**Unpowered load-carrying exoskeleton, frame only**

**Who and why**
- Field crews carry 50 kg of kit on foot where vehicles can't go, and their backs and knees suffer.
- The operator owns the frames, repairs them itself and pays for every hour out of service.

**Load and fit**
- 50 kg in a vest, hung at four points: two at the shoulders, two at the lower ribs. In each stride one leg takes it all.
- At least half of the load reaches the ground past the wearer's body.
- Wearers of 1.70 to 1.80 m, up to 90 kg, in their own work boots.
- Lengths set with gloves on, without tools, with at most 15 N. Waist width adjusts by 50 mm in all; a key is acceptable.
- Textiles come from the vest supplier, on 38 mm webbing.

**Movement**
- Thigh forward 90° and outward 30°; knee 105°; toes up 20°; a bow of 50°.
- Nothing above 1,600 mm at the longest setting, so that the head stays free.

**Mass and safety**
- At most 7.5 kg without textiles.
- Each vest point frees with one hand, at most 10 N per finger.

**Duty**
- Rain, mud and dust, -10 to 40 °C.
- One million steps a year for three years.

**Repair**
- Worn joints renewed in the operator's workshop with hand tools and a small press, using catalogue bearings and metric screws.

**Volume and cost**
- 150 a year.
- Works cost of at most €4,000 each; at most €15,000 of tooling for this product.

**Making**
- We are a small maker of rehabilitation and outdoor equipment with machining, assembly and sewing. Regular suppliers offer composites, welding, tube bending, casting, moulding, sheet work, forging, printing, springs and surface treatment.

---

**Where 490 N goes**

50 kg is 490 N. In every stride one leg carries it, so I size the belt, hip and leg for all of it on one side. The weight is small; its levers are not. The vest hangs about 140 mm ahead of the spine, which tips the torso frame forward with 490 × 0.14 = 68.6, say 70 N·m. On one leg the load line passes 90 to 200 mm from the hip structure, so those pieces see 45 to 100 N·m. These moments set the thicknesses.

The path is: four clips, two rails and two rib arms, a yoke, one joint at the lower back, a lumbar plate, belt arms, hip linkage, leg struts outside the leg, and a foot piece under the boot. Hung from a mast, the vest would hang plumb, but the mast would stand beside the head, so the frame ends at the shoulders.

**Plate or tube**

Closed tubes would be much stiffer. But strong 7075 aluminium isn't sensibly fusion welded, a weldable alloy softens beside the weld, and every tube needs machined ends and separate adjusters. Laser-cut plate gets its notches and most slots in the same cut, and a bent strut can be recut and drilled singly as a spare. The cost and tooling limits decide it: plate, at the price of a springier frame.

The torso is mostly 8 mm 7075 (its centre bar 6), the leg struts 10 mm (lower shin 8), the belt arms and lumbar plate 12 mm, the drop links 15 mm. A drop link is about 22 mm wide; at 8 mm thick it would twist about five times as far. 7075 needs wide bends: inside radius 48 mm in 8 mm plate, 120 mm in the drop link. The shoulder and shin arms turn too sharply for that, so they are 6061, bent soft at 2.5 thicknesses and then aged.

The flat belt plates are cut from PP sheet. The other plastic pieces that we have made come in 21 shapes. Moulds for them would exceed the tooling limit several times over, so they are printed in PA12 powder.

**The back must move, but not fall forward**

A rigid back would fight the pelvis at each step. I use a 20 mm ball on a post, which allows 20° backward and to each side, and the same in twist, where only the springs and the wearer's trunk limit it. Forward, a steel pad on the yoke lies on the post about 20 mm below the ball and takes 70 / 0.02 = 3.5 kN. The post carries the moment on: 70 N·m on a 16 mm shank with an 11.5 mm bore is 240 MPa, so it is tempered 42CrMo4. Two springs, stretched by about 18 mm, pull with 38 + 8.1 × 18 = 184 N each and right the empty frame. Sideways, the wearer's trunk steadies the loaded one.

**Reaching a hip joint that lies inside the body**

A single pivot beside the hip gives flexion only, and a ball joint there would sit off the body's own centre. I split the motion. A near-upright swivel at the belt turns the leg by 20° each way. A drop link runs back and down to a fore-and-aft pivot behind the buttock. From there an arc wraps forward to the flexion pivot. The last two axes cross 117 mm ahead of the rear pivot and 65 mm inboard of the arc's front end, about where the hip joint is. The arc is 16 mm thick between its hubs. By six thicknesses it would need a bend of about 100 mm, and round the hip there is room for 54, so it is milled from a block.

The hip pivots tilt under load, so each turns between two 30 mm thrust washers on a 16 mm steel pin: 70 N·m × 15 mm / 36,300 mm⁴ = 29 MPa, or 41 at 100 N·m, against 80 MPa for the polymer.

Nothing is driven, so the stops do the work:
- Shoulder: the pivot's axis runs nearly fore and aft, and a quarter of the load hangs at most 40 mm to its side. That is 5 N·m, or 0.3 kN on a 6 mm dowel at 18.5 mm; about 10 MPa in shear. The larger moment, about 20 N·m from the forward reach, goes into the thrust washers.
- Belt pivot: an estimated 50 N·m when upright, 2.4 kN on a 10 mm dowel at 20.5 mm; 31 MPa. A bow lifts the link off this dowel, and then the wearer steadies the load himself.
- Rear hip pivot: without an inward stop the leg would fold under the load. Each 100 mm of side lever puts 2.5 kN on its 8 mm dowel, 50 MPa.
- Hip flexion and ankle swing freely between their stops.

**A knee that locks without a lock**

One centre would be simpler and narrower, but a human knee rolls as it bends, and the struts would drag at the pads. Two centres 36 mm apart follow it more closely, and a pair of module 1.5 gears keeps the halves in step. The price is 12 mm of gear and boss beside the struts. The stop lies past centre, 14 mm behind the line from hip to ankle, so the load holds the straight knee with 490 × 0.014 = 7 N·m.

Sideways, each strut is tilted by about 37 N·m. A boss on the gear spreads its two bushes over 22 mm, which gives some 25 MPa on average and much more at the edges, so these bushes are of a 150 MPa grade. In the upper shin, 37 N·m on the 15 × 10 mm left beside its upper slot is 148 MPa.

**Foot**

The ankle pivot stands 63 mm above the ground. Below it a fore-and-aft bronze sleeve gives roll, held in a bent steel fork. The fork stands on a 10 mm aluminium shank that runs forward inside a printed foot to the ball of the foot, because the printed shell alone can't carry the leg's load there. Rubber 1.5 mm thick is glued below.

**Settings and release**

Clamp screws would need a key, and loose pins get lost. I use latches in 10 mm steps instead. The tooth's flanks are square to the latch's pin, so load doesn't lift it. On a leg, 490 N on about 3 × 3 mm of flank is 54 MPa, in wear steel. The spring's 13 N at 10 mm means about 5 N at the grip to start and 10 N to open. Leg struts slide on two 8 mm guide pins 63 mm apart. Waist width is set rarely: each belt arm is clamped in a fork by one M6 screw and opens by 12°.

The vest clips are the sprung halves of side-release buckles. Their mates must be sleeves that grip the solid nose, since the prongs alone bear only a straight pull.

**Bought parts, assembly, repair**

Bushes, thrust washers, the tension springs at back and heels, dowels and screws are catalogue items; the small latch springs are coiled to order. There are no cables, hoses or electronics. Belt arms, the two struts that meet at the knee, uprights, forks and thigh pads each serve both sides, which halves their spares.

We build outward from the lumbar plate: post, belt arms, swivels, drop links, arcs, then each finished leg on its hip pin, then the covers. Last, the seat's two halves close round the ball, the torso frame is screwed to them and the springs are hooked in. Each hip or shoulder pin is held by one screw, so a worn bush is a matter of keys and a press.

**Check against the brief**

- 50 kg, all on one leg: static sizing done, except for push-off, which the ankle and foot fail (see below). A stride's extra load must still be added; proof load to be tested.
- Half the load past the body: to be tested. The plates are springy; I estimate 15 to 35 mm of sink from ball to hip on one leg, 20 mm in the leg and 17 mm in a rail. What the frame yields, the wearer carries. His share must be worked out first; if it is over half, rails and drop links must be stiffer. Bent knees and a bow he steadies himself: does the buyer want springs there?
- Stature: missed. The legs adjust by ±40 mm in all and the torso by +20 and -40; 50 mm of stature needs about 26 and 12. But the hip axes cross about 912 mm above the ground, 952 at the longest, and at 1.80 m the hip joint lies at 0.53 × 1,800 = 954 mm even barefoot. For boots the thigh struts must be longer; beyond 25 mm the torso must lose as much, to stay under 1,600 mm.
- Wearer of 90 kg: about 10 MPa in the foot's skin under the heel; to be tested.
- Gloved setting: 10 N on each latch by calculation; to be tested. Torso height and width need two or more held open at once, so 20 N or more: missed. Those latches need a catch that keeps them open.
- Waist: met. Each arm moves out 169 × (sin 30° - sin 18°) = 32 mm abreast of the hip swivel, 64 mm in all.
- 38 mm webbing: met at the shin pads, with 40 mm slots. Missed elsewhere: the belt plates' slots are 38 mm long over their round ends, which leaves no play, and the two outer lower slots of each thigh pad are 37 mm and gather the tape. All of these must become 40 mm long too.
- Movement: met. Thigh 120° forward (past 100° with knees apart) and 35° outward, knee 120°, toes up 25°, bow 60°.
- Height: met, about 1,515 mm as drawn and 1,575 at the longest.
- Mass: my budget was 5.8 kg; the pieces add up to about 6.7. Inside 7.5 kg so far, but the stronger ankle and the lever guards come on top; to be weighed with them.
- Release: about 7 N on each prong without load. The hanging vest puts 61 N on each barb, and friction of 0.2 adds 12 N: missed. The clip needs a release that works under load.
- Weather: to be tested. Dry bearings, anodising and nickel help, but close flanges are the only seals. The greased ball needs a rubber boot, the blackened latches and springs a rustproof coat.
- Three million steps: to be tested, and my main worry, since local stresses at slots and holes may exceed what anodised 7075 endures without limit. They must be worked out first, beginning at the upper shin's slots, which can be left out.
- Repair: met in layout for the pivots with bought bushes; missed for the ball's seat and the ankle's roll sleeve, which are spares of our own make. The roll joint must take a catalogue bush, for which the upright has to be thicker there. A question to the buyer: may the ball's seat stay a spare of ours, if keys and the press are enough to change it? Times to be tested.
- Cost and tooling: neither limit is shown; both must be costed for 150 a year. Cut plate, printed plastics and shared pieces serve both.

Other weak spots: only 1.25 mm of wall stands on each side of the ankle's roll bore. The latch levers are exposed. A branch that catches one could let a leg shorten under the load and throw the wearer, so each leg strut's lever needs a guard on its block, with room for a gloved finger. On the torso a second latch still holds. With the ankle on its stop and all the load on the ball of the foot, 490 × 0.12 = 59 N·m would bend the fork, so there the wearer's own foot must carry it. On a steep climb that could end in a fall: the lower shin (only 12 mm wide above the ankle), the ankle's pin and stop, the roll joint, the fork, its screws and the shank must all be sized to bear this moment, at some cost in weight.

I have yet to draw these changes into the model that follows. Without the lever guards and the stronger ankle I won't release it.

design.py (build123d, millimetres) builds the pieces and their assembly, and ends with product, the parts list, where each made piece names the folder of its shop programs. Its other words: bodies: what moves as one, the first standing still; joins: how the copies of a body hold; joints: a tree, each at 0 in the pose drawn; stops: copies that meet at the end of a range; loops: pins that close a linkage; couples: gears, screws, belts and cables; springs: their two ends; order: each copy with the way it comes from, and how far; show: about six seconds of the product at work; stands: false if it is held, hung or bolted down; limbs: a latch, tab or flap that bends as part of its piece; carries: the load of its use; yearly: how many are made in a year; spec: the ratings, loads, sizes and flows of such a product. Part 1 of 4:

FILE: design.py
"""Passive load-carrying exoskeleton for 50 kg: torso frame, belt and two legs. The wearer faces -y; the left side is +x."""
import math
from collections import defaultdict, namedtuple
from functools import cache

from build123d import *


# ---------------------------------------------------------------- sizes
# Stock: drop links; lumbar plate and belt arms; legs; lower shins and torso; pad arms and centre bar; knee cheeks and latches; belt plates; forks.
# The thicknesses come from the rated load on one leg, which twists everything from the lumbar plate to the hip arc with 45 to 100 N m
LINK_T, BELT_T, PLATE, SHEET, ARM_T, CHEEK, PANEL, THIN = 15, 12, 10, 8, 6, 3, 2, 2
SOFT_R, ARM_R, SHEET_R, LINK_R = 2.5, 36, 48, 120  # inside radius of the bends: 6061, in thicknesses; 7075 of 6, 8 and 15 mm
CLEAR = {3: 3.4, 3.5: 4, 4: 4.5, 5: 5.5, 6: 6.6, 8: 8.4}
PITCH = {3: 0.5, 4: 0.7, 5: 0.8, 6: 1, 8: 1.25}
WASHERS = {3: (3.2, 7, 0.5), 4: (4.3, 9, 0.8), 5: (5.3, 10, 1), 6: (6.4, 12, 1.6), 8: (8.4, 16, 1.6)}  # ISO 7089: bore, outside, thickness
SINK = 2.24  # ISO 10642 head across, in diameters
TAPPER, PILOT = 3.5, 2.8  # thread-forming screws in PA12 and their holes
INSERT_D, INSERT_L = 5, 6  # the stock M4 heat-set insert is drawn at the size of its hole, without the knurl that melts in

# Pivots: a shoulder pin, piloted in a reamed seat and drawn tight by a screw, in bought dry-running polymer bearings (80 MPa); a dowel in a curved slot is the stop
# Where hands go, at hips and shoulders, the slot is a blind groove that faces the piece which carries the dowel
# Each hub is faced on the mill, so that its end play doesn't hang on the rolled plate's thickness
FACING, FACED_OVER, GROOVE_FLOOR, CUTTER_R = 0.5, 3, 2.5, 3.2
JOURNAL, BUSH_D, FLANGE_D, FLANGE, THRUST_D, THRUST = 12, 14, 20, 1, 24, 1.5  # knees, ankles and swivels: flanged bushes
BUSH_L, SHORT_BUSH_L, BUSH_UNDER = 9, 7, 0.1  # with the flange; bushes come a little under length
# Hips and shoulders are tilted by the load: two wide thrust washers take that, 29 MPa at 70 N m
WIDE_JOURNAL, WIDE_BUSH_D, WIDE_D, SPIGOT_D, PIVOT_SCREW, THIGH_BUSH_L, SHOULDER_BUSH_L = 16, 18, 30, 12, 8, 8, 5
PIN_HEAD, PIN_RIM, PIN_CORE, SLEEVE_HEAD, SLEEVE_SPIGOT = 3, 1.8, 11, 4.5, 5
ANKLE_SPIGOT_D, ANKLE_SCREW = 8, 5
RUN, SLIP, END_PLAY, LEAD_IN, SPIGOT_GAP = 0.06, 0.03, 0.1, 0.4, 0.5
PRESS, LOCATE = 0.02, 0.02  # a dowel's seat is reamed under size, the hole that it locates over size
OXIDE = 0.03  # what anodising adds to the diameter of an aluminium pin
STOP_D, STOP_R, SLOT_PLAY, HUB_R, HIP_HUB_R, DOWEL, KEY_D = 6, 14, 0.3, 21.5, 28, 4, 6
JAW_T, LOW_JAW_T, GEAR_T, SWIVEL_PLAY, KNEE_PLAY = 6, 7, 6, 0.3, 0.6  # clevis jaws and knee gears, and their end play
# On one leg 37 N m tilt each knee strut. The gear's boss spreads its two bushes over 22 mm: 26 MPa on each, 90 at the edge, in a polymer that bears 150
GEAR_BOSS, GEAR_BOSS_D, KNEE_RUN = 6, 18.5, 0.04

# Ranges in degrees and mm from the stance as drawn
SHRUG, LUMBAR_SWING, SWIVEL_SWING, BELT_OPENS = (0, 30), 20, 20, 12
BOW, ABDUCTION, FLEXION, ANKLE_PITCH, ROLL_SWING = (0, 60), (-10, 35), (-20, 120), (-25, 40), 21
# As drawn the knee is bent 12 degrees. Its stop lies past centre, 14 mm behind the line from hip to ankle, so that the load locks it
KNEE_HALF = (-8, 54)
LEG_TRAVEL, TORSO_TRAVEL, WIDTH_TRAVEL, PAD_TRAVEL, NOTCH_PITCH = (-20, 20), (-40, 20), 20, 20, 10

# Adjusters: x runs along the bar from the latch's pin, z from the fixed bar to the sliding one
BAR_W, STRUT_W, RACK_W, SLIDE_PLAY = 18, 26, 29, 0.25  # a strut is wider where it is slotted and notched
LATCH_OFF, LATCH_LIFT, LEVER_Y, LEVER_W, LEVER_END = 5.5, 14, -7, 3.5, 30  # pin to bar, degrees to let go, the lever's face, width and tip
LATCH_PIN, LATCH_HEAD_D, LATCH_HEAD, LATCH_ROOM = 6, 10, 1.5, (-20.5, 6)
TOOTH_AT, TOOTH_LEAN, TOOTH_W, TOOTH_TOP = (-15, 7), 25, 4, 1.7  # the flanks are square to the pin, so that load doesn't lift the latch
NOTCH_R, NOTCH_PLAY, BAR_END = 1.4, 0.2, 7  # rounded roots, against fatigue; a bar runs on past its last notch
GRIP_FROM, GRIP_T = 15, 5
# 5.9 N/mm: a finger on the grip starts the latch with 5 N and opens it with 10 N
SPRING_X, SPRING_OD, SPRING_WIRE, SPRING_L, SPRING_FREE, SPRING_COILS = 10, 4.5, 0.7, 10, 12.2, 6.5
BLOCK_ENDS, BLOCK_BASE, BLOCK_LIP, BLOCK_MOUTH, BLOCK_SCREWS, BLOCK_STOP, HEAD_UNDER = (-25, 14), 5, 2.5, 9.6, (-17, 5), -16, 0.2
BLOCK_FOOT, BLOCK_RELIEF, LATCH_LEVEL = 18, 2, 9  # the underside is relieved beside the fixed bar
LEG_TOP, LEG_LATCH_LEVEL, LEG_TONGUE, LEG_GUIDES, LEG_SCREWS, LEG_END = 18, 13.5, 3, (-15, -78), (25, 3), -89
GUIDE_D, GUIDE_HEAD_D, GUIDE_HEAD, GUIDE_SCREW, GUIDE_THREAD = 8, 14, 2, 5, 10
CLIP_T, CLIP_HOLES, CLIP_BACK, CLIP_HALF, CLIP_REACH, CLIP_NOSE, CLIP_GROOVE = 9, 38, -7, 24, 28, 15, (-5.5, -3, -14, 14, 1)
CLIP_SPINE = 4  # the solid nose runs on over the base as a raised spine; the mate's sleeve grips both, and so takes the side load past the prongs
# The prongs are the spring arms of a side-release buckle: 7 N on each frees its barb
PRONG_Y, PRONG_T, PRONG_ROOT, PRONG_HEAD, PRONG_SLIT, PRONG_SWING, BARB_AT, BARB, BARB_HOOK = 13.2, 2.4, 4, 9.6, 1.4, 4.3, 21.5, 1.1, 0.2
SLEEVE_FROM, SLEEVE_WALL, SLEEVE_WEB, CATCH_T, BUCKLE_PLAY = 8, 3, 8, 3, 0.2

# Lumbar unit and belt
LUMBAR_AT, LUMBAR_HALF, BELT_SPLAY, BELT_FROM = (0, 163.5, 1100), 94, 18, 3
BELT_STEPS, STEP_R = ((-152, SHEET), (-177, ARM_T)), 3  # the arm's head is milled thinner under the clevis, and again under the clip
# Each belt arm's tongue is clamped in a fork of the lumbar plate by one upright screw. Slackened, the arms open from 264 to 336 mm at the waist
HINGE_Y, HINGE_LUGS, HINGE_NOSE, HINGE_ROOT, HINGE_SCREW = (-8, 18), (9, 8), 7, 11, 6
# Ball and seat inside the yoke's boss. The hollow shank stands in a reamed seat of the lumbar plate; its one cross pin lies at its foot, where it is not bent
YOKE_UP, BALL_UP, BALL_D, NECK_D, NECK_FILLET, NECK_CONE = 57, 67, 20, 12, 2.5, 25
POST_D, POST_L, POST_CORE, POST_SOLID, POST_PIN, POST_SEAT, BOSS_W = 16, 82, 11.5, 27, -10.5, 15, 22
LUMBAR_FOOT, LUMBAR_WEB, LUMBAR_RIM = -31, ((75, -18), (50, 15)), 4  # above and below its web the plate is only a thin rim
SEAT_T, SEAT_W, SEAT_DOWN, SEAT_UP, SEAT_THROAT, SEAT_SCREWS, SEAT_DOWEL, SEAT_DOWEL_D, SEAT_DOWEL_L, SEAT_PLAY = 12.5, 39, 9.5, 12, 8.9, 29, (15.5, -6), 3, 12, 0.1
# The forward stop: a ground steel pad behind the yoke's boss lies on the shank when the frame is upright, and takes the rated load's 70 N m with 3 to 3.6 kN.
# The shank slides on it as the wearer twists or leans aside; he bows at the belt pivots and hips
LEAN_PAD_T, LEAN_PAD_DOWN, LEAN_PAD_SCREW = 4.4, (13.5, 25), (12.5, -18)
# The centring springs pull with 180 N, downward and a little forward, under the ball's centre: they right the empty frame from the side and from behind
TIE_TOP, TIE_FOOT, TIE_UP, TIE_OD, TIE_WIRE, TIE_COILS = (30, -7), (80.5, 3), 10, 12, 2, 21  # on the yoke, on the lumbar plate
POST_UP = 6.5  # the heel spring stands off the shin
# Brackets between the frame and the belt plates
REAR_OFF, REAR_FEET, REAR_PLATE_SCREWS = 23, ((31, -12), (31, 4)), ((24, -24), (24, 20))
SIDE_AT, SIDE_TILT, SIDE_T, SIDE_FEET, SIDE_SCREWS = (-45, 0, 24), 12, 3, ((-70, -3), (-70, 13)), ((-2, 26), (-2, -26))
BELT_CLIP_AT = (-213, -22)

# Gimbal at the belt's side, drop link and hip arc
GIMBAL_AT, GIMBAL_OUT, SWIVEL_TILT, SWIVEL_POSE = (-166, -22), 27, 20, 9
CLEVIS_W, CLEVIS_SCREWS, CLEVIS_DOWELS, THROAT_R, THROAT_RELIEF = 20, (-1, 14), (-11, 25), 3.5, 2  # two dowels take the leg's moment
BLOCK_UP, BLOCK_DOWN, BLOCK_W, BLOCK_BACK, BLOCK_FACE = 20.5, 25, 24, 9, 14
SWIVEL_HEAD_D, SWIVEL_HEAD, SWIVEL_CORE, SWIVEL_SOLID = 15, 3, 8.5, 8  # the pin is cored from both ends
BELT_STOP_D, BELT_STOP_R, BELT_STOP_DEEP = 10, 20.5, 11.5  # the dowel on which the carried load rests
# The drop link sweeps inward in one wide brake bend
LINK_BEND_Y, LINK_BEND, LINK_END = -95, 20, (198.5, -178.5)
LINK_SLOT_W, LINK_SLOTS = 7, (((43, -27.5), (52, -33)), ((74, -44.5), (84, -49.5)), ((106, -60), (115, -64.5)))
# The knuckle behind the arc: two dowels take the link's moment, two screws clamp it
KNUCKLE_L, KNUCKLE_FLAT, KNUCKLE_EDGES, KNUCKLE_SCREWS, KNUCKLE_DOWELS = 26, 9, (-17.5, 16.5), ((-6, 11), (6, -12)), ((6, 11), (-6, -12))
KNUCKLE_STEP = (-8, -2)  # behind its stop dowel the knuckle is cut away
CAP_D, CAP_AT, CAP_WALL, CAP_OPEN = 45, (-5.5, -2.5), 1.5, 3
HIP_STOP_D, HIP_STOP_R, HIP_STOP, HIP_STOP_DEEP = 8, 19.5, 216, 11.5  # the hip's stop dowels; angle and seat of the one that bears the load on one leg
LEAN, ARC_START, ARC_R, ARC_TURN, ARC_END = 5.7, 15, 60, 106, 54
ARC_W, ARC_RIB, ARC_SLOT_W, ARC_SLOT_L = 21, 6, 6.5, 10  # between its hubs the arc is thicker by a rib that fills the cover, and its slots are shorter than the cover's
FLEXION_STOP = (18.5, -70)  # radius and angle of the dowel in the lug under the hip pivot
COVER_T, COVER_W, COVER_HUB, COVER_SCREWS, ARC_SLOTS = 8, 27, 35, (38, 91, 144), ((55, 75), (107, 127))
COVER_SKIN, COVER_SLIDE = 1.5, 5  # over the pivots' heads, whose pockets are longer, as the cover goes on aslant

# Leg: x runs backward from the hip, y up, z outboard
THIGH_AT, THIGH_TILT, KNEE_AT, SHIN_AT, SHIN_TILT, ANKLE_AT = (-76, -96), 3, (-19, -390), (-22, -509), 2, (60, -858)
THIGH_STUD = (-37, -22)  # the screw in the lug ahead of the hip
MODULE, TEETH, GEAR_DOWELS, KNEE_STOP_R, KNEE_STOPS, KNEE_SPIGOT, KNEE_SCREW = 1.5, 24, 11.5, 24, (100, -100), 8, 5
KNEE_SCREWS, KNEE_WALL, KNEE_SKIN, KNEE_RIBS, KNEE_GROOVES = ((-39, 19), (-39, -15)), 4, 1.3, 7, 55.5
JOG_AT, JOG_HEADING, JOG, JOG_L = (10, -719), -71, 12, 74
UPRIGHT_W, ROLL_AT, ROLL_EDGE, UPRIGHT_STOP = 28, (13, -38.5), 6.5, -73
# The upright rolls on a bronze sleeve, which a bolt clamps between the fork's ears; the stop dowel lies above it
ROLL_D, ROLL_BOLT, ROLL_STOP, ROLL_STOP_D, ROLL_STOP_L = 7.5, 5, 9, 5, 35
HORN, HEEL_LUG, HEEL_OD, HEEL_WIRE = (44, 54), (27.5, -33), 6, 0.6  # the heel spring's ends: radius and angle about the ankle
FOOT_T, FORK_PLAY, FORK_TAIL, FORK_BLEND, FORK_SCREWS = 12.5, 0.4, 19, 5, ((-4, 14), (4, 14))
# The fork's 450 HB sheet is bent across its rolling direction, with an inside radius of 3 thicknesses over a die of 12 or more
FORK_R, FORK_DIE = 3 * THIN, 25
ROLL_SEAT = 4.8  # flat ear below the roll bolt, on which its head, its nut and the sleeve bear
SOLE_T, FOOT_SKIN, FOOT_WALL, FOOT_CELL, FOOT_RIB = 1.5, 1.8, 1.8, 15, 1.2  # the rubber is part of FOOT_T; above it the foot is a ribbed shell
# The fork stands on an aluminium shank inside the shell, which takes the leg's load to the ball of the foot at heel-off
SHANK = [(10, -4, 3), (10, 18, 4), (-10, 18, 4), (-11, 9.5, 3), (-54, 12, 20), (-86, 4.5, 14), (-104, 22, 20), (-126, 30, 2.5), (-128, 24, 2.5), (-112, 11, 40), (-89, -12, 22), (-54, 2.5, 40), (-12, 3, 3), (-10, -4, 3)]
ARM_AT, ARM_TILT, ARM_SCREWS, ARM_LEGS, ARM_TURNS, PAD_AT = (-84, -155), 5, 18, (24, 72), (37, 53), (59, -60)
PAD_R, PAD_T, PAD_SPINE, PAD_SLOTS = 100, 2, 5, (15, 29.5)
SHIN_ARM_AT, SHIN_ARM_TILT, SHIN_ARM_SCREWS, SHIN_ARM_LEG, SHIN_ARM_TURN, SHIN_CLIP_AT = (-15, -640), 10, 16, 28, 66, 38
SHIN_PAD_AT, SHIN_PAD_TILT, SHIN_PAD_R, SOCKET_SCREWS, SOCKET_GRIP, SOCKET_END = (-38, -614, -92), 13, 54, ((36, -10), (36, 10)), 7, 44

# Torso frame: heights from the middle of the yoke's boss
YOKE_BAR, YOKE_BLOCK_X, RIB_X, RIB_Z, RIB_BACK, RAIL_X, RAIL_W, RAIL_BLOCK_Z = 34, 69, 73, 75, 14, 94, 18, 141
RIB_CORNER, RIB_TURNS, RIB_LEG, RIB_SCREWS, RIB_CLIP = 131, (60, 57), 100, ((63.5, 14), (63.5, -2)), (43, 0)  # wide bends, as 7075 needs them
# The rails follow the back in two brake bends instead of one curve
RAIL_CORNERS, RAIL_TURNS, CROSSBAR_UP, TOP_BLOCK_X, SHOULDER_X = (208, 45), (12, 12), 68, 50, 92
RAIL_SLOTS = ((174, 191), (202, 234), (245, 288))
SHOULDER_STOP = (18.5, -84)  # radius and angle of the dowel behind the rail
PEAK_AT, PEAK_HEADING, SHOULDER_L, SHOULDER_TURNS, SHOULDER_CLIP, SHOULDER_CLIP_TURN = (35, 33), 66, 132, (74, 38), (31, 9), 57
HANGER_SCREWS = ((0, 0), (0, 17))

GEAR_R = MODULE * TEETH / 2
KNEE_GAP = PLATE + GEAR_T + GEAR_BOSS + 2 * FLANGE + KNEE_PLAY
JAW = BLOCK_UP + FLANGE + SWIVEL_PLAY / 2
LOW_JAW = BLOCK_DOWN + SWIVEL_PLAY / 2 + BUSH_L - BUSH_UNDER - FLANGE - LOW_JAW_T
FORK_W = UPRIGHT_W + 2 * (FORK_PLAY + THIN)
FLIP, HALF_TURN, UP, DOWN = Rot(180, 0, 0), Rot(0, 0, 180), (0, 0, 1), (0, 0, -1)


# ---------------------------------------------------------------- sketching, folding and drilling
def polar(radius, angle, centre=(0, 0)):
    return centre[0] + radius * math.cos(math.radians(angle)), centre[1] + radius * math.sin(math.radians(angle))


def seen(frame, place):
    """Where a place lies in a frame's xy plane."""
    at = (frame.inverse() * place).position
    return at.X, at.Y


def axis_of(frame, direction=(0, 0, 1)):
    return (frame * Pos(*direction)).position - frame.position


def levelled(frame):
    """The same origin and z axis, with x level and pointing the same way round as before."""
    z = axis_of(frame)
    x = Vector(0, 0, 1).cross(z)
    return Plane(frame.position, x if x.dot(axis_of(frame, (1, 0, 0))) > 0 else -x, z).location


def outline(corners):
    """A face from corners (x, y) or (x, y, radius)."""
    points, ends, edges = [Vector(c[0], c[1]) for c in corners], [], []
    for k, corner in enumerate(corners):
        here, radius = points[k], corner[2] if len(corner) > 2 else 0
        back, on = (points[k - 1] - here).normalized(), (points[(k + 1) % len(points)] - here).normalized()
        half = math.radians(back.get_angle(on)) / 2
        cut = radius / math.tan(half)
        ends.append((here + back * cut, here + (back + on).normalized() * (radius / math.sin(half) - radius), here + on * cut) if cut > 0.01 else (here, None, here))
    for k, (start, middle, end) in enumerate(ends):
        if (start - ends[k - 1][2]).dot(points[k] - points[k - 1]) <= 0:
            raise ValueError(f"the radii at {corners[k - 1]} and {corners[k]} overlap")
        edges.append(Edge.make_line(ends[k - 1][2], start))
        if middle is not None:
            edges.append(Edge.make_three_point_arc(start, middle, end))
    face = Face(Wire(edges))
    return face if face.normal_at().Z > 0 else -face


def both_sides(half):
    """Corners of an outline that is symmetric about x = 0."""
    return [*half, *((-c[0], *c[1:]) for c in reversed(half) if c[0])]


def strip(path):
    """Corners of a bar along points (x, y, width, radius of its middle line); at the two ends the radius is that of the corners."""
    sides = ([], [])
    for k, (x, y, width, radius) in enumerate(path):
        here = Vector(x, y)
        ways = [(Vector(*path[j + 1][:2]) - Vector(*path[j][:2])).normalized() for j in (k - 1, k) if 0 <= j < len(path) - 1]
        along = (ways[0] + ways[-1]).normalized()
        across = Vector(-along.Y, along.X) * (width / 2 / along.dot(ways[0]))
        turn = math.copysign(width / 2, ways[0].cross(ways[-1]).Z) if len(ways) > 1 else 0
        for side, sign in zip(sides, (1, -1)):
            side.append(((here + across * sign).X, (here + across * sign).Y, max(radius - sign * turn, 2) if radius else 0))
    return sides[0] + sides[1][::-1]


def discs(diameter, *centres, mode=Mode.ADD):
    with Locations(*centres):
        Circle(diameter / 2, mode=mode)


def holes(diameter, *centres):
    discs(diameter, *centres, mode=Mode.SUBTRACT)


def slots(width, *pairs):
    for a, b in pairs:
        SlotCenterPoint((Vector(*a) + Vector(*b)) / 2, Vector(*b), width, mode=Mode.SUBTRACT)


def windows(*outlines):
    for corners in outlines:
        add(outline(corners), mode=Mode.SUBTRACT)


def stop_slot(centre, dowel, travel, d=STOP_D, mode=Mode.SUBTRACT):
    """The slot in which a dowel runs while the piece turns anticlockwise through travel about centre."""
    reach = Vector(*dowel) - Vector(*centre)
    angle = math.degrees(math.atan2(reach.Y, reach.X))
    path = Edge.make_three_point_arc(*(polar(reach.length, angle - turn, centre) for turn in (travel[0], sum(travel) / 2, travel[1])))
    SlotArc(path, d + SLOT_PLAY, mode=mode)


class Hub(namedtuple("Hub", "place plate thickness across stop", defaults=[None])):
    """A plate's hub, faced to its thickness from -z. place: on the plate's middle; stop: the dowel, travel and diameter of its blind groove."""

    @property
    def face(self):
        return self.plate / 2 - self.thickness

    @property
    def floor(self):
        return self.plate / 2 - GROOVE_FLOOR

    @property
    def groove(self):
        with BuildSketch() as groove:
            stop_slot((0, 0), *self.stop, mode=Mode.ADD)
        return groove.face()

    def seat(self, d):
        return seat(self.place * Pos(0, 0, self.plate / 2), d, self.thickness)

    def mill(self):
        under = self.place * Pos(0, 0, -self.plate / 2 - 1)
        if self.thickness < self.plate:
            add(Solid.make_cylinder(self.across / 2, self.plate - self.thickness + 1, Plane(under)), mode=Mode.SUBTRACT)
        if self.stop:
            add(under * Solid.extrude(self.groove, (0, 0, self.plate + 1 - GROOVE_FLOOR)), mode=Mode.SUBTRACT)


def backward(travel):
    return -travel[1], -travel[0]


class Bend(namedtuple("Bend", "at heading angle radius thickness")):
    """A bend in a flat that lies about z = 0: a point on its middle line, the way to the side that folds, and degrees toward +z."""

    @property
    def k(self):
        return 0.38 if self.radius <= self.thickness else 0.43 if self.radius <= 3 * self.thickness else 0.5

    @property
    def allowance(self):
        return math.radians(abs(self.angle)) * (self.radius + self.k * self.thickness)

    @property
    def setback(self):
        return (self.radius + self.thickness / 2) * math.tan(math.radians(abs(self.angle)) / 2)

    @property
    def centre(self):
        return math.copysign(self.radius + self.thickness / 2, self.angle)

    @property
    def start(self):
        return Pos(*self.at) * Rot(0, 0, self.heading) * Pos(-self.allowance / 2, 0)

    @property
    def corner(self):
        """The frame on the folded side whose origin is where the two middle planes meet."""
        return self.start * Pos(self.allowance - self.setback, 0)

    def past(self, point):
        return seen(self.start, Pos(*point))[0]

    def swing(self, share=1):
        turn = Pos(0, 0, self.centre) * Rot(0, -self.angle * share, 0) * Pos(-self.allowance * share, 0, -self.centre)
        return self.start * turn * self.start.inverse()


def run_of_bends(thickness, radius, first, heading, angles, legs=()):
    """Parallel bends: the first corner of the middle plane, then the legs from corner to corner."""
    bends = []
    for angle, leg in zip(angles, (0, *legs)):
        corner = seen(Pos(), bends[-1].corner * Pos(leg, 0)) if bends else first
        trial = Bend(corner, heading, angle, radius, thickness)
        bends.append(trial._replace(at=polar(trial.allowance / 2 - trial.setback, heading, corner)))
    return bends


def fold_at(bends, point):
    """What the bends do to the flat at that point."""
    moved = Pos()
    for bend in bends:
        if bend.past(point) > 0:
            moved = moved * bend.swing(min(bend.past(point) / bend.allowance, 1))
    return moved


def on_folded(bends, point, z=0):
    return fold_at(bends, point) * Pos(*point, z)


def wrapped(face, bend, low, high):
    """The part of a flat that lies in a bend, curled round it with its edges square to the sheet."""
    turn, sign = math.radians(abs(bend.angle)), math.copysign(1, bend.angle)
    radii = sorted(abs(bend.centre - z) for z in (low, high))
    hub = bend.start * Pos(0, 0, bend.centre) * Rot(0, -bend.angle / 2, 0)

    def cast(wire, depth):
        edges = []
        for edge in wire.order_edges():
            flat = [seen(bend.start, Pos(edge.position_at(k / 8))) for k in range(9)]
            points = [Vector(depth * math.tan(turn * (s / bend.allowance - 0.5)), v, -sign * depth) for s, v in flat]
            square = any(max(p[i] for p in flat) - min(p[i] for p in flat) < 1e-5 for i in (0, 1))
            edges.append(Edge.make_line(points[0], points[-1]) if square else Edge.make_spline(points, parameters=list(range(9))))
        return Wire(edges)

    wedges = [Solid.make_loft([cast(wire, 0.9 * radii[0] * math.cos(turn / 2)), cast(wire, radii[1] + 1)], True) for wire in (face.outer_wire(), *face.inner_wires())]
    barrel = Plane((0, -1000, 0), (0, 0, sign), (0, 1, 0))
    tube = Solid.make_cylinder(radii[1], 2000, barrel).cut(Solid.make_cylinder(radii[0], 2000, barrel))
    curled = Compound(wedges[0].intersect(tube).solids())
    return [hub * s for s in (curled.cut(*wedges[1:]) if wedges[1:] else curled).solids()]


def folded(flat, bends, low=None, high=None):
    """A flat sketch folded on its bends; low and high give another layer than the sheet itself."""
    low, high = (-bends[0].thickness / 2, bends[0].thickness / 2) if low is None else (low, high)
    lines = [Plane(bend.start * Pos(s, 0) * Rot(0, 90, 0)) for bend in bends for s in (0, bend.allowance)]
    faces, solids = list(flat.faces()), []
    for line in lines:
        faces = [part for face in faces for side in face.split(line, Keep.BOTH) if side for part in ShapeList(side if isinstance(side, list) else [side]).faces()]
    for face in faces:
        point = face.center().X, face.center().Y
        within = [bend for bend in bends if 0 < bend.past(point) < bend.allowance]
        before = fold_at([bend for bend in bends if bend not in within], point)
        solids += [before * s for s in (wrapped(face, within[0], low, high) if within else [Solid.extrude(Pos(0, 0, low) * face, (0, 0, high - low))])]
    return solids[0].fuse(*solids[1:], tol=1e-3).clean() if solids[1:] else solids[0]


Bore = namedtuple("Bore", "place kind d depth through lead sink", defaults=[0, 0])  # place: on the face, z out of it


def reamed(place, d, depth, through=True):
    return Bore(place, "ream", d, depth, through)


def piloted(place, d, depth, through=False):
    """Reamed, with a lead-in at its mouth."""
    return Bore(place, "ream", d, depth, through, 0, d + 2 * LEAD_IN)


def dowelled(place, d, depth, through=True):
    return (seat if through else piloted)(place, round(d - PRESS, 2), depth)


def seat(place, d, depth):
    """Reamed through a plate, with a lead-in on both faces."""
    return Bore(place, "ream", d, depth, True, LEAD_IN)


def tapped(place, d, depth, through=True):
    return Bore(place, "tap", d, depth, through)


def drilled(place, d, depth, through=True, sink=0):
    return Bore(place, "drill", d, depth, through, 0, sink)


def drilled_flat(d, thickness, points, bends=()):
    """Holes in a plate that are too small to cut, or too near a bend."""
    return [drilled(on_folded(bends, point, thickness / 2), d, thickness) for point in points]


def pilot_of(bore):
    """The drill that goes first, and how deep its full diameter goes."""
    d = {"ream": bore.d - (0.2 if bore.d <= 13 else 0.5), "tap": bore.d - PITCH.get(bore.d, 0), "drill": bore.d}[bore.kind]
    return round(d, 1), bore.depth + (0 if bore.through else 2 * PITCH[bore.d] if bore.kind == "tap" else 0.5 * (bore.kind == "ream"))


def drill(bores):
    for bore in bores:
        down = Plane(bore.place * FLIP)
        add(Solid.make_cylinder(bore.d / 2, bore.depth + 0.5 + 0.5 * bore.through, down.offset(-0.5)), mode=Mode.SUBTRACT)
        for face in (down, Plane(bore.place * Pos(0, 0, -bore.depth))) if bore.lead else ():
            add(Solid.make_cone(bore.d / 2 + bore.lead + 0.2, bore.d / 2 - 0.2, bore.lead + 0.4, face.offset(-0.2)), mode=Mode.SUBTRACT)
        if bore.sink:
            add(Solid.make_cone(bore.sink / 2, 1, bore.sink / 2 - 1, down), mode=Mode.SUBTRACT)
        if not bore.through:
            d, depth = pilot_of(bore)
            add(Solid.make_cylinder(d / 2, depth, down).fuse(Solid.make_cone(d / 2, 0, 0.3 * d, down.offset(depth))), mode=Mode.SUBTRACT)


def cored(d, depth, *places):
    """Holes that are printed with the piece."""
    for place in places:
        add(Solid.make_cylinder(d / 2, depth + 0.5, Plane(place * FLIP).offset(-0.5)), mode=Mode.SUBTRACT)


def prism(corners, low, high, mode=Mode.ADD, on=Pos()):
    add(on * Solid.extrude(Pos(0, 0, low) * outline(corners), (0, 0, high - low)), mode=mode)


def box(x0, x1, y0, y1, radius=0):
    return [(x0, y0, radius), (x1, y0, radius), (x1, y1, radius), (x0, y1, radius)]


def top_of(thickness, *points):
    return [Pos(*point, thickness / 2) for point in points]


def turned(profile):
    """A round piece about z from corners (radius, z)."""
    with BuildPart() as part:
        with BuildSketch(Plane.XZ):
            add(outline(profile))
        revolve(axis=Axis.Z)
    return part.part


def other_hand(shape, plane=Plane.XY):
    with BuildPart() as part:
        add(shape)
        mirror(about=plane, mode=Mode.REPLACE)
    return part.part


# ---------------------------------------------------------------- frames of the left side, from the lumbar plate outward
def carried(plate, hub):
    """From a pivot's frame, on the face that carries it, to the middle of the plate that turns."""
    return Pos(0, 0, THRUST + hub - plate / 2)


def adjuster(frame, at, heading, z, facing):
    """An adjuster on the face at z of a plate, its lever toward heading, standing out along facing * z."""
    return frame * Pos(*at, z) * Rot(0, 0, heading) * (Pos() if facing > 0 else FLIP)


LUMBAR = Plane(LUMBAR_AT, (1, 0, 0), (0, -1, 0)).location
HINGE = Pos(LUMBAR_HALF, 0) * Rot(0, 90 + BELT_SPLAY, 0)
BELT = LUMBAR * HINGE * Pos(-BELT_FROM, 0)
REAR_PLATE = LUMBAR * Pos(0, -4, -BELT_T / 2 - REAR_OFF - PANEL / 2)
SIDE = Pos(*SIDE_AT) * Rot(-SIDE_TILT, 0, 0)

CLEVIS = BELT * Pos(*GIMBAL_AT, SHEET / 2 + GIMBAL_OUT) * Rot(0, -90, 0)  # x outboard, y up
SWIVEL = Rot(0, 0, -SWIVEL_TILT) * Rot(-90, 0, 0)  # z along the swivel's axis
GIMBAL = CLEVIS * SWIVEL * Rot(0, 0, SWIVEL_POSE) * SWIVEL.inverse()
BLOCK_PIVOT = Pos(BLOCK_FACE, 0) * Rot(0, 90, 0)
BELT_PIVOT = GIMBAL * BLOCK_PIVOT
LINK = levelled(BELT_PIVOT) * carried(LINK_T, PLATE)
LINK_BENDS = run_of_bends(LINK_T, LINK_R, (150, LINK_BEND_Y), -90, [-LINK_BEND])
KNUCKLE = LINK * on_folded(LINK_BENDS, LINK_END, -LINK_T / 2 - KNUCKLE_FLAT) * Rot(0, -90, 0)
REAR_PIVOT = KNUCKLE * Pos(0, 0, KNUCKLE_L / 2)
ARC = levelled(REAR_PIVOT) * Rot(0, 0, LEAN) * carried(PLATE, PLATE)
ARC_ROLLED = math.radians(ARC_TURN) * (ARC_R + PLATE / 2)
ARC_BENDS = [Bend((ARC_START + ARC_ROLLED / 2, 0), 0, ARC_TURN, ARC_R, PLATE)]
ARC_L = ARC_START + ARC_ROLLED + ARC_END
HIP_PIVOT = ARC * on_folded(ARC_BENDS, (ARC_L, 0), -PLATE / 2) * Rot(0, 180, 0)

LEG = levelled(HIP_PIVOT) * carried(PLATE, PLATE - FACING)
MIDDLE = LEG * Pos(0, 0, -LEG_TOP)  # lower thigh and upper shin
LOWER = MIDDLE * Pos(0, 0, (SHEET - PLATE) / 2 - LEG_TOP)  # lower shin
THIGH_ADJUSTER = adjuster(LEG, THIGH_AT, 90 + THIGH_TILT, -PLATE / 2, -1)
SHIN_ADJUSTER = adjuster(MIDDLE, SHIN_AT, 90 + SHIN_TILT, -PLATE / 2, -1)
KNEE = MIDDLE * Pos(*KNEE_AT)
KNEE_CENTRES = [(0, GEAR_R), (0, -GEAR_R)]
KNEE_GEARS = [KNEE * Pos(*centre, -(PLATE + GEAR_T) / 2) * Rot(0, 0, turn + 90 / TEETH) for centre, turn in zip(KNEE_CENTRES, (0, 180))]
KNEE_DOWELS = [polar(KNEE_STOP_R, angle, centre) for centre, angle in zip(KNEE_CENTRES, KNEE_STOPS)]
CHEEK_OUT = PLATE / 2 + FLANGE + KNEE_PLAY / 2  # the outer cheek's inner face
JOG_BENDS = run_of_bends(SHEET, SHEET_R, JOG_AT, JOG_HEADING, [-JOG, JOG], [JOG_L])
ANKLE = LOWER * on_folded(JOG_BENDS, ANKLE_AT)
UPRIGHT = ANKLE * Pos(0, 0, (SHEET + PLATE) / 2 + FLANGE)
ROLL = UPRIGHT * Pos(*ROLL_AT) * Rot(0, 90, 0)
ROLL_H = FORK_R + ROLL_SEAT
FOOT = Plane(ROLL.position - Vector(0, 0, ROLL_H + THIN + PLATE + SOLE_T), axis_of(ROLL), (0, 0, 1)).location  # x backward, y inboard
FORK_BENDS = [run_of_bends(THIN, FORK_R, (side * (FORK_W - THIN) / 2, 0), 90 - side * 90, [90])[0] for side in (1, -1)]
STANCE = Pos(0, 0, -FOOT.position.Z)

ARM = LEG * Pos(*ARM_AT, (PLATE + ARM_T) / 2) * Rot(0, 0, ARM_TILT)
ARM_BENDS = run_of_bends(ARM_T, ARM_R, (-ARM_LEGS[0], 0), 180, [-turn for turn in ARM_TURNS], ARM_LEGS[1:])
ARM_END = ARM_BENDS[-1].corner.position.X
TONGUE = (ARM_END - PAD_AT[0], PAD_AT[1])
PAD = ARM * on_folded(ARM_BENDS, TONGUE, -ARM_T / 2 - BLOCK_BASE)  # on the pad's spine, z forward
PAD_ADJUSTER = adjuster(PAD, (0, 0), -90, 0, 1)
SHIN_ARM = LOWER * Pos(*SHIN_ARM_AT, (SHEET + ARM_T) / 2) * Rot(0, 0, SHIN_ARM_TILT)
SHIN_ARM_BENDS = run_of_bends(ARM_T, SOFT_R * ARM_T, (-SHIN_ARM_LEG, 0), 180, [-SHIN_ARM_TURN])
SHIN_CLIP_X = SHIN_ARM_BENDS[0].corner.position.X - SHIN_CLIP_AT
SHIN_CLIP = SHIN_ARM * on_folded(SHIN_ARM_BENDS, (SHIN_CLIP_X, 0), -(ARM_T + CLIP_T) / 2) * Rot(0, 0, 90)
SHIN_PAD = LEG * Pos(*SHIN_PAD_AT) * Rot(0, 0, SHIN_PAD_TILT) * Rot(0, -90, 0)  # z forward

BALL = LUMBAR * Pos(0, BALL_UP, BELT_T / 2)
YOKE = BALL * Pos(0, YOKE_UP - BALL_UP, SEAT_T + SHEET / 2)
LOW_RIB = YOKE * Pos(0, 0, -SHEET - BLOCK_BASE)
RIB = LOW_RIB * Pos(0, 0, -RIB_BACK)
RAIL = RIB * Pos(0, 0, -SHEET - BLOCK_BASE)
RIB_BENDS = run_of_bends(SHEET, SHEET_R, (RIB_CORNER, RIB_Z), 0, RIB_TURNS, [RIB_LEG])
LOW_CORNER = RIB_CORNER + RIB_BACK / math.tan(math.radians(RIB_TURNS[0])) - SHEET / math.sin(math.radians(RIB_TURNS[0]))
LOW_BENDS = run_of_bends(SHEET, SHEET_R, (LOW_CORNER, YOKE_BAR), 0, RIB_TURNS[:1])
RIB_HOLES = [seen(Pos(), RIB_BENDS[0].corner * Pos(*point)) for point in RIB_SCREWS]
RIB_CLIP_AT = seen(Pos(), RIB_BENDS[1].corner * Pos(*RIB_CLIP))
RAIL_BENDS = run_of_bends(SHEET, SHEET_R, (RAIL_X, RAIL_CORNERS[0]), 90, RAIL_TURNS, RAIL_CORNERS[1:])
CROSSBAR_Y = RAIL_BENDS[1].corner.position.Y + CROSSBAR_UP
CROSSBAR = RAIL * on_folded(RAIL_BENDS, (0, CROSSBAR_Y))
CENTRE_BAR = CROSSBAR * Pos(0, 0, -(SHEET + ARM_T) / 2 - BLOCK_BASE)
YOKE_ADJUSTER = adjuster(LOW_RIB, (YOKE_BLOCK_X, YOKE_BAR), 180, SHEET / 2, 1)
RAIL_ADJUSTER = adjuster(RAIL, (RIB_X, RAIL_BLOCK_Z), -90, SHEET / 2, 1)
TOP_ADJUSTER = adjuster(CROSSBAR, (TOP_BLOCK_X, 0), 0, -SHEET / 2, -1)
HAND = {"yoke": -1, "rail": 1, "top": 1, "pad": 1, "leg": -1}  # 1: the latch lies at the adjuster's -y
BARS = {"yoke": SHEET, "rail": SHEET, "top": ARM_T, "pad": ARM_T}  # the thickness that slides in each block
SHOULDER_PIVOT = CROSSBAR * Pos(SHOULDER_X, 0, -SHEET / 2) * FLIP
SHOULDER = SHOULDER_PIVOT * carried(SHEET, SHEET - FACING) * FLIP
SHOULDER_BENDS = run_of_bends(SHEET, SOFT_R * SHEET, PEAK_AT, PEAK_HEADING, SHOULDER_TURNS, [SHOULDER_L])
SHOULDER_CLIP_AT = SHOULDER_BENDS[1].corner * Pos(*SHOULDER_CLIP) * Rot(0, 0, SHOULDER_CLIP_TURN)


# ---------------------------------------------------------------- adjusters
def latch_frame(width, hand):
    """The latch's pin in its adjuster, on the fixed bar's face; the bar lies at its +y."""
    return Pos(0, -hand * (width / 2 + LATCH_OFF)) * (Pos() if hand > 0 else FLIP)


def along(frame, slide, *points):
    """Points of an adjuster, in a bar's flat."""
    return [(*seen(frame, slide * Pos(*point[:2])), *point[2:]) for point in points]


def notches(frame, slide, width, hand, first, last):
    """The latch's notches in a bar's edge, from first to last along the adjuster."""
    for shift in range(first, last + 1, NOTCH_PITCH):
        tooth = slide * Pos(shift, 0) * latch_frame(width, hand) * Pos(*TOOTH_AT) * Rot(0, 0, -TOOTH_LEAN)
        windows(along(frame, tooth, *box(-TOOTH_W / 2 - NOTCH_PLAY, TOOTH_W / 2 + NOTCH_PLAY, -5, TOOTH_TOP + NOTCH_PLAY, NOTCH_R)))


def rack(frame, slide, hand, first, last):
    """A torso bar's notches, and on its other edge the recess whose ends meet the stop pin."""
    notches(frame, slide, BAR_W, hand, first, last)
    reach = DOWEL / 2 + 0.1
    windows(along(frame, slide, *box(BLOCK_STOP + first - reach, BLOCK_STOP + last + reach, hand * (BAR_W / 2 - DOWEL / 2 - SLOT_PLAY), hand * (BAR_W / 2 + 3), 0.8)))


LEVER_STOP = LEVER_Y / math.cos(math.radians(LATCH_LIFT)) + BLOCK_ENDS[1] * math.tan(math.radians(LATCH_LIFT))  # the face whose end stops the lever


def latch_room(inward):
    """The latch's pocket, about its pin."""
    return [(LATCH_ROOM[0], inward), (LATCH_ROOM[0], -20), (BLOCK_ENDS[1] + 1, -20), (BLOCK_ENDS[1] + 1, LEVER_STOP), (LATCH_ROOM[1], LEVER_STOP), (LATCH_ROOM[1], inward)]


def spring_bore(pin):
    mouth = LEVER_Y - LEVER_W
    return drilled(pin * Pos(SPRING_X, mouth) * Rot(90, 0, 0), round(SPRING_OD + 0.2, 1), LEVER_Y + SPRING_L - mouth, False)


def flat_latch():
    back = LEVER_Y - LEVER_W
    with BuildSketch() as flat:
        add(outline([(-19, LATCH_OFF, 1), (-19, -0.5, 2), (-6, -5, 6), (-1, back, 4), (LEVER_END, back, 1.5), (LEVER_END, LEVER_Y, 1.5), (3, LEVER_Y, 1), (3, 0), (0, 3), (-10, LATCH_OFF, 4)]))
        Circle(LATCH_OFF - 0.3)
        holes(4, (-9.5, 0.8))
        add(Pos(*TOOTH_AT) * Rot(0, 0, -TOOTH_LEAN) * outline(box(-TOOTH_W / 2, TOOTH_W / 2, -5, TOOTH_TOP, NOTCH_R - NOTCH_PLAY)))
    return flat.sketch


LATCH_BORES = [reamed(Pos(0, 0, CHEEK / 2), LATCH_PIN + 0.1, CHEEK)]


@cache
def make_latch():
    with BuildPart() as part:
        extrude(flat_latch(), CHEEK / 2, both=True)
        drill(LATCH_BORES)
    return part.part


@cache
def make_grip():
    """Glued over the latch's lever."""
    back, gap = LEVER_Y - LEVER_W, 0.1
    with BuildPart() as part:
        with BuildSketch():
            add(outline([(GRIP_FROM, back - 1.5, 1), (LEVER_END + 1.5, back - 3, 2.5), (LEVER_END + 1.5, LEVER_Y + 1.5, 2.5), (GRIP_FROM, LEVER_Y + 1.5, 0.5)]))
        extrude(amount=GRIP_T / 2, both=True)
        prism(box(0, LEVER_END, back - gap, LEVER_Y + gap, 1.5), -CHEEK / 2 - gap, CHEEK / 2 + gap, Mode.SUBTRACT)
    return part.part


@cache
def make_latch_spring():
    with BuildPart() as part:
        with BuildSketch():
            Circle(SPRING_OD / 2)
            Circle(SPRING_OD / 2 - SPRING_WIRE, mode=Mode.SUBTRACT)
        extrude(amount=SPRING_L)
    return part.part


SLIDE_OUTLINE = [(BLOCK_ENDS[0], -18, 3), (-10, -23.5, 8), (2, -23.5, 8), (BLOCK_ENDS[1], -20.5, 3), (BLOCK_ENDS[1], 12.5, 2), (0, 15, 10), (-12, 15, 10), (BLOCK_ENDS[0], 13, 2)]
SLOT_W, LATCH_GAP = BAR_W + 2 * SLIDE_PLAY, CHEEK + 2 * SLIDE_PLAY
SLIDE_PIN = latch_frame(BAR_W, 1) * Pos(0, 0, LATCH_LEVEL)
LATCH_FLOOR = LATCH_LEVEL - LATCH_GAP / 2


def block_top(bar):
    return BLOCK_BASE + bar + 2 * SLIDE_PLAY + BLOCK_LIP


def slide_bores(bar):
    return [*(drilled(Pos(x, 0, BLOCK_BASE), CLEAR[4], BLOCK_BASE, sink=SINK * 4 + 2 * HEAD_UNDER) for x in BLOCK_SCREWS),
            drilled(Pos(sum(BLOCK_SCREWS) / 2, 0, BLOCK_BASE), 10.5, BLOCK_BASE), drilled(SLIDE_PIN * Pos(-10, -1.5, -LATCH_GAP / 2), 8, LATCH_FLOOR - BLOCK_RELIEF),
            piloted(Pos(BLOCK_STOP, BAR_W / 2, block_top(bar)), DOWEL - PRESS, block_top(bar), True),
            tapped(SLIDE_PIN * Pos(0, 0, -LATCH_GAP / 2), 3, LATCH_FLOOR - BLOCK_RELIEF), spring_bore(SLIDE_PIN)]


@cache
def make_slide_block(bar):
    """A T-slot takes the bending of a bar of that thickness; the latch lies in an open pocket beside it."""
    (x0, x1), top = BLOCK_ENDS, block_top(bar)
    with BuildPart() as part:
        with BuildSketch():
            add(outline(SLIDE_OUTLINE))
        extrude(amount=top)
        prism(box(x0 - 1, x1 + 1, -SLOT_W / 2, SLOT_W / 2), BLOCK_BASE, top - BLOCK_LIP, Mode.SUBTRACT)
        prism(box(x0 - 1, x1 + 1, -BLOCK_MOUTH / 2, BLOCK_MOUTH / 2), BLOCK_BASE, top + 1, Mode.SUBTRACT)
        prism(latch_room(LATCH_OFF + BAR_W / 2), -LATCH_GAP / 2, top, Mode.SUBTRACT, SLIDE_PIN)
        for side in (1, -1):
            prism(box(x0 - 1, x1 + 1, side * BLOCK_FOOT / 2, side * 30), -1, BLOCK_RELIEF, Mode.SUBTRACT)
        drill(slide_bores(bar))
    return part.part

@cache
def make_leg_block(bar, nose=False):
    """Right leg. Lies between two struts, guides the sliding one and houses its latch; the thigh's has a nose behind the pad arm."""
    (x0, x1), base, end = BLOCK_ENDS, LEG_TOP - bar, LEG_END + 2
    half, pin = RACK_W / 2 + SLIDE_PLAY, latch_frame(RACK_W, 1) * Pos(0, 0, LEG_LATCH_LEVEL)
    with BuildPart() as part:
        with BuildSketch():
            add(outline(box(0, LEG_SCREWS[0] + 9, -10, 10, 4)))
        extrude(amount=LEG_TONGUE)
        with BuildSketch():
            add(outline([(end, -9, 4), (-75, -10), (-75, -17, 2), (-42, -18, 2), (-38, -16.5), (x0 - 2, -16.5), (x0, -26, 3), (x1, -26, 3), (x1, 16.5, 1), (4, 17.5, 3), (-24, 17.5, 3),
                         (-32, 16.5, 2), (-38, 16.5, 2), (-44, 17.5, 3), (-64, 17.5, 3), (-75, 16.5, 1), (-75, 10), (end, 9, 4)]))
        extrude(amount=LEG_TOP)
        prism(box(LEG_END, 20, -half, half), base, LEG_TOP + 1, Mode.SUBTRACT)
        prism([(LEG_END, -30), (x0 - 1, -30), (x0 - 1, 0), (20, 0), (20, 30), (LEG_END, 30)], base + 4, LEG_TOP + 1, Mode.SUBTRACT)
        if nose:
            prism([(-38, 9), (-52, 31, 4), (-75, 31, 4), (-75, 9)], 0, base)
            cored(6, base + 1, Pos(-55, 24, base), Pos(-67, 24, base))
        prism(box(-6, 10, -12, 12, 3), LEG_TONGUE, base + 1, Mode.SUBTRACT)
        for pocket in ((-69, -48, -13, 13), (-46, -24, -13, 13), (-22, -6, -24, -15.5), (-22, -8, -13, -6.5), (-22, -8, 6.5, 13)):  # lightening pockets
            prism(box(*pocket, 3), -1, base + 0.2, Mode.SUBTRACT)
        prism(latch_room(LATCH_OFF + 1), -LATCH_GAP / 2, LATCH_GAP / 2, Mode.SUBTRACT, pin)
        cored(SPRING_OD + 0.5, 20, pin * Pos(SPRING_X, LEVER_Y + SPRING_L - 20) * Rot(90, 0, 0))
        cored(GUIDE_D + SLOT_PLAY, base + 1, *[Pos(x, 0, base) for x in LEG_GUIDES])
        cored(CLEAR[4], LEG_TONGUE + 1, *[Pos(x, 0, LEG_TONGUE) for x in LEG_SCREWS])
        cored(LATCH_PIN + SLOT_PLAY, LEG_TOP + 1, pin * Pos(0, 0, LEG_TOP - LEG_LATCH_LEVEL))
    return part.part


def adjuster_bores(frame, slide):
    """What the fixed strut of a leg adjuster is reamed and tapped for."""
    spots = lambda places: top_of(PLATE, *along(frame, slide, *[(x, 0) for x in places]))
    return [*(dowelled(p, GUIDE_D, PLATE) for p in spots(LEG_GUIDES)), *(tapped(p, 4, PLATE) for p in spots(LEG_SCREWS)),
            dowelled(top_of(PLATE, seen(frame, slide * latch_frame(RACK_W, HAND["leg"])))[0], LATCH_PIN, PLATE)]


def latch_lug(top):
    """A fixed strut's rear edge, from its lower end past the upper guide and the latch's pin."""
    half, lug = STRUT_W / 2, RACK_W / 2 + LATCH_OFF + 6
    return [(LEG_END, half - 3, 9), (-22, half, 12), (-4, lug, 6), (4.5, lug, 6), (15, half, 12), (top, half, 40)]


def sliding_end(frame, slide):
    """The guide slots, whose ends are the stops, the notches and the tapered tip of a sliding strut."""
    slots(GUIDE_D + SLOT_PLAY, *[along(frame, slide, *[(x + shift, 0) for shift in LEG_TRAVEL]) for x in LEG_GUIDES])
    notches(frame, slide, RACK_W, HAND["leg"], *LEG_TRAVEL)
    windows(along(frame, slide, (20, 5.5 - RACK_W / 2), (-62, -1 - RACK_W / 2), (20, -1 - RACK_W / 2)))


# ---------------------------------------------------------------- turned pieces
class Pin(namedtuple("Pin", "journal length head_d head spigot_d spigot screw thread core", defaults=[0, 0])):
    """A headed pin that stands on z = 0 with its spigot below. It is tapped that deep from the spigot's end, or else bored for a countersunk screw; core: drilled out that deep from the head."""

    @property
    def top(self):
        return self.length + self.head

    @property
    def bore(self):
        return self.screw - PITCH[self.screw] if self.thread else CLEAR[self.screw] if self.spigot else self.screw + 0.1

    @property
    def shank(self):
        tip, journal = self.spigot_d / 2, self.journal / 2
        shoulder = [(tip, 0), (journal - 0.2, 0), (journal, 0.2)] if journal > tip else []
        return [(tip - LEAD_IN, -self.spigot), (tip, LEAD_IN - self.spigot), *shoulder, (journal, self.length), (self.head_d / 2, self.length)]

    @property
    def crown(self):
        rise = max(self.head - PIN_RIM, 0.5)
        return [(self.head_d / 2, self.top - rise), (self.head_d / 2 - 2 * rise, self.top)]

    @property
    def inside(self):
        bore, thread, sink, floor = self.bore / 2, self.screw / 2, SINK * self.screw / 2, self.thread - self.spigot
        if not self.thread:
            return [(sink, self.top), (bore, self.top - sink + bore), (bore, -self.spigot)]
        if self.core:
            return [(PIN_CORE / 2, self.top), (PIN_CORE / 2, self.top - self.core), (thread, self.top - self.core - 0.3 * (PIN_CORE - self.screw)), (thread, -self.spigot)]
        return [*([(bore, self.top), (bore, floor), (thread, floor)] if floor < self.top else [(thread, self.top)]), (thread, -self.spigot)]


class Post(namedtuple("Post", "reach across neck neck_l screw")):
    """A spring post, with its neck's middle at reach"""

    @property
    def profile(self):
        low, high, bore = self.reach - self.neck_l / 2, self.reach + self.neck_l / 2, self.screw / 2 + 0.1
        return [(bore, 0), (self.across / 2, 0), (self.across / 2, low), (self.neck / 2, low), (self.neck / 2, high), (bore, high)]


def wide_pin(plate, head, spigot, thread=0, core=0, coat=0):
    return Pin(WIDE_JOURNAL - RUN - coat, plate + 2 * THRUST + END_PLAY, WIDE_D, head, SPIGOT_D - SLIP - coat, spigot, PIVOT_SCREW, thread, core)


THROUGH = math.inf
PINS = {
    "Pivot pin": wide_pin(PLATE, SLEEVE_HEAD, SLEEVE_SPIGOT),
    "Hip pin": wide_pin(PLATE - FACING, PIN_HEAD, PLATE - SPIGOT_GAP, THROUGH, PLATE),
    "Short pivot pin": wide_pin(SHEET - FACING, PIN_HEAD, SHEET - SPIGOT_GAP, THROUGH, coat=OXIDE),
    "Ankle pin": Pin(JOURNAL - RUN - OXIDE, FLANGE + SHEET - FACING + THRUST + END_PLAY, THRUST_D, GUIDE_HEAD, ANKLE_SPIGOT_D - SLIP - OXIDE, PLATE - SPIGOT_GAP, ANKLE_SCREW, GUIDE_THREAD),
    "Guide pin": Pin(GUIDE_D, LEG_TOP + SLIDE_PLAY, GUIDE_HEAD_D, GUIDE_HEAD, GUIDE_D, PLATE, GUIDE_SCREW, GUIDE_THREAD),
    "Latch pin": Pin(LATCH_PIN, LATCH_GAP, LATCH_HEAD_D, LATCH_HEAD, LATCH_PIN, 0, 3),
}
POSTS = {"Short": Post(POST_UP, 8, 4.6, 2, 3), "Middle": Post(POST_UP + SHEET + FLANGE, 8, 4.6, 2, 3), "Thick": Post(TIE_UP, 10, 6.5, 2.6, 4)}
SPIGOT_R, KNEE_PIN_R, KNEE_PIN_TOP = (KNEE_SPIGOT - SLIP - OXIDE) / 2, (JOURNAL - KNEE_RUN - OXIDE) / 2, KNEE_GAP / 2 + CHEEK - SPIGOT_GAP
KNEE_EYE = 2 * (GEAR_R - MODULE) - 1  # the struts' ends pass the other gear's tips
KNEE_PIN_END = [(SPIGOT_R - 0.3, KNEE_PIN_TOP), (SPIGOT_R, KNEE_PIN_TOP - 0.3), (SPIGOT_R, KNEE_GAP / 2), (KNEE_PIN_R, KNEE_GAP / 2)]


@cache
def make_pin(kind):
    pin = PINS[kind]
    return turned([*pin.shank, *pin.crown, *pin.inside])


@cache
def make_spring_post(size):
    return turned(POSTS[size].profile)


ROLL_SLEEVE = box((ROLL_BOLT + 0.1) / 2, (ROLL_D - RUN) / 2, THIN - FORK_W / 2, FORK_W / 2 - THIN)


@cache
def make_roll_sleeve():
    return turned(ROLL_SLEEVE)


SWIVEL_ENDS, SWIVEL_R = (-LOW_JAW - LOW_JAW_T - FLANGE, JAW + JAW_T + SWIVEL_PLAY + SWIVEL_HEAD), (JOURNAL - SLIP) / 2
SWIVEL_SHANK = [(SWIVEL_R - LEAD_IN, SWIVEL_ENDS[0]), (SWIVEL_R, SWIVEL_ENDS[0] + LEAD_IN), (SWIVEL_R, SWIVEL_ENDS[1] - SWIVEL_HEAD), (SWIVEL_HEAD_D / 2, SWIVEL_ENDS[1] - SWIVEL_HEAD)]
SWIVEL_BORES = [tapped(SWIVEL.inverse() * Rot(0, 90, 0) * Pos(0, 0, PIVOT_SCREW), PIVOT_SCREW, 2 * PIVOT_SCREW)]


@cache
def make_swivel_pin():
    """One pin through the block and both jaws; the belt pivot's screw goes into its cross thread and locks it."""
    low, high = SWIVEL_ENDS
    with BuildPart() as part:
        add(turned([(0, low), *SWIVEL_SHANK, (SWIVEL_HEAD_D / 2, high - 1), (SWIVEL_HEAD_D / 2 - 1, high), (0, high)]))
        drill([drilled(Pos(0, 0, high), SWIVEL_CORE, high - SWIVEL_SOLID, False), drilled(Pos(0, 0, low) * FLIP, SWIVEL_CORE, -low - SWIVEL_SOLID, False), *SWIVEL_BORES])
    return part.part


@cache
def make_knee_pin():
    """Drilled through, and tapped from each end."""
    floor = KNEE_PIN_TOP - GUIDE_THREAD
    half = [((KNEE_SCREW - PITCH[KNEE_SCREW]) / 2, floor), (KNEE_SCREW / 2, floor), (KNEE_SCREW / 2, KNEE_PIN_TOP), *KNEE_PIN_END]
    return turned([*half, *((r, -z) for r, z in reversed(half))])


SHANK_R = (POST_D - SLIP) / 2
NECK_AT = math.sqrt((BALL_D / 2 + NECK_FILLET) ** 2 - (NECK_D / 2 + NECK_FILLET) ** 2)  # the neck's waist, under the ball's centre
NECK_CENTRE = (NECK_D / 2 + NECK_FILLET, -NECK_AT)
CONE_FROM = polar(NECK_FILLET, 180 + NECK_CONE, NECK_CENTRE)
CONE_TO = (SHANK_R, CONE_FROM[1] - (SHANK_R - CONE_FROM[0]) / math.tan(math.radians(NECK_CONE)))
POST_BORES = [reamed(Pos(0, SHANK_R, POST_PIN - BALL_UP) * Rot(-90, 0, 0), DOWEL + LOCATE, POST_D)]


@cache
def make_ball_post():
    under_ball = Vector(*NECK_CENTRE).normalized() * BALL_D / 2
    with BuildPart() as part:
        with BuildSketch(Plane.XZ):
            with BuildLine():
                ThreePointArc((0, BALL_D / 2), (BALL_D / 2, 0), under_ball)
                ThreePointArc(under_ball, (NECK_D / 2, -NECK_AT), CONE_FROM)
                Polyline(CONE_FROM, CONE_TO, (SHANK_R, LEAD_IN - POST_L), (SHANK_R - LEAD_IN, -POST_L), (0, -POST_L), (0, BALL_D / 2))
            make_face()
        revolve(axis=Axis.Z)
        drill([drilled(Pos(0, 0, -POST_L) * FLIP, POST_CORE, POST_L - POST_SOLID, False), *POST_BORES])
    return part.part


GEAR_KEYS, GEAR_SCREWS = [(GEAR_DOWELS, 0), (-GEAR_DOWELS, 0)], [(0, GEAR_DOWELS), (0, -GEAR_DOWELS)]
GEAR_BORES = [*(piloted(p, DOWEL - PRESS, GEAR_T, True) for p in top_of(GEAR_T, *GEAR_KEYS)), *(tapped(p, 3, GEAR_T) for p in top_of(GEAR_T, *GEAR_SCREWS)),
              *drilled_flat(4.5, GEAR_T, [polar(GEAR_DOWELS + 0.3, angle) for angle in range(45, 360, 90)])]
BACKLASH = 0.1


@cache
def make_knee_gear():
    """Hard anodised and greased. Its teeth only keep the two halves of the knee in step: 400 N at most, 130 MPa at the root."""
    base, root, tip = GEAR_R * math.cos(math.radians(20)), GEAR_R - 1.25 * MODULE, GEAR_R + MODULE
    involute = lambda r: math.degrees(math.sqrt((r / base) ** 2 - 1) - math.acos(base / r))
    half = lambda r: 90 / TEETH - math.degrees(BACKLASH / 2 / GEAR_R) + involute(GEAR_R) - involute(max(r, base))
    radii, step = [base + (tip - base) * k / 4 for k in range(5)], 360 / TEETH
    with BuildPart() as part:
        with BuildSketch():
            with BuildLine():
                for middle in (k * step for k in range(TEETH)):
                    for side in (-1, 1):
                        Line(polar(root, middle + side * half(root)), polar(base, middle + side * half(base)))
                        Spline(*[polar(r, middle + side * half(r)) for r in radii])
                    ThreePointArc(polar(tip, middle - half(tip)), polar(tip, middle), polar(tip, middle + half(tip)))
                    ThreePointArc(polar(root, middle + half(root)), polar(root, middle + step / 2), polar(root, middle + step - half(root)))
            make_face()
        extrude(amount=GEAR_T / 2, both=True)
        with BuildSketch(Plane.XY.offset(-GEAR_T / 2)):
            Circle(GEAR_BOSS_D / 2)
        extrude(amount=-GEAR_BOSS)
        drill([seat(Pos(0, 0, GEAR_T / 2), BUSH_D, GEAR_T + GEAR_BOSS), *GEAR_BORES])
    return part.part


# ---------------------------------------------------------------- lumbar unit and belt
def each_side(points):
    return [(side * x, y) for x, y in points for side in (1, -1)]
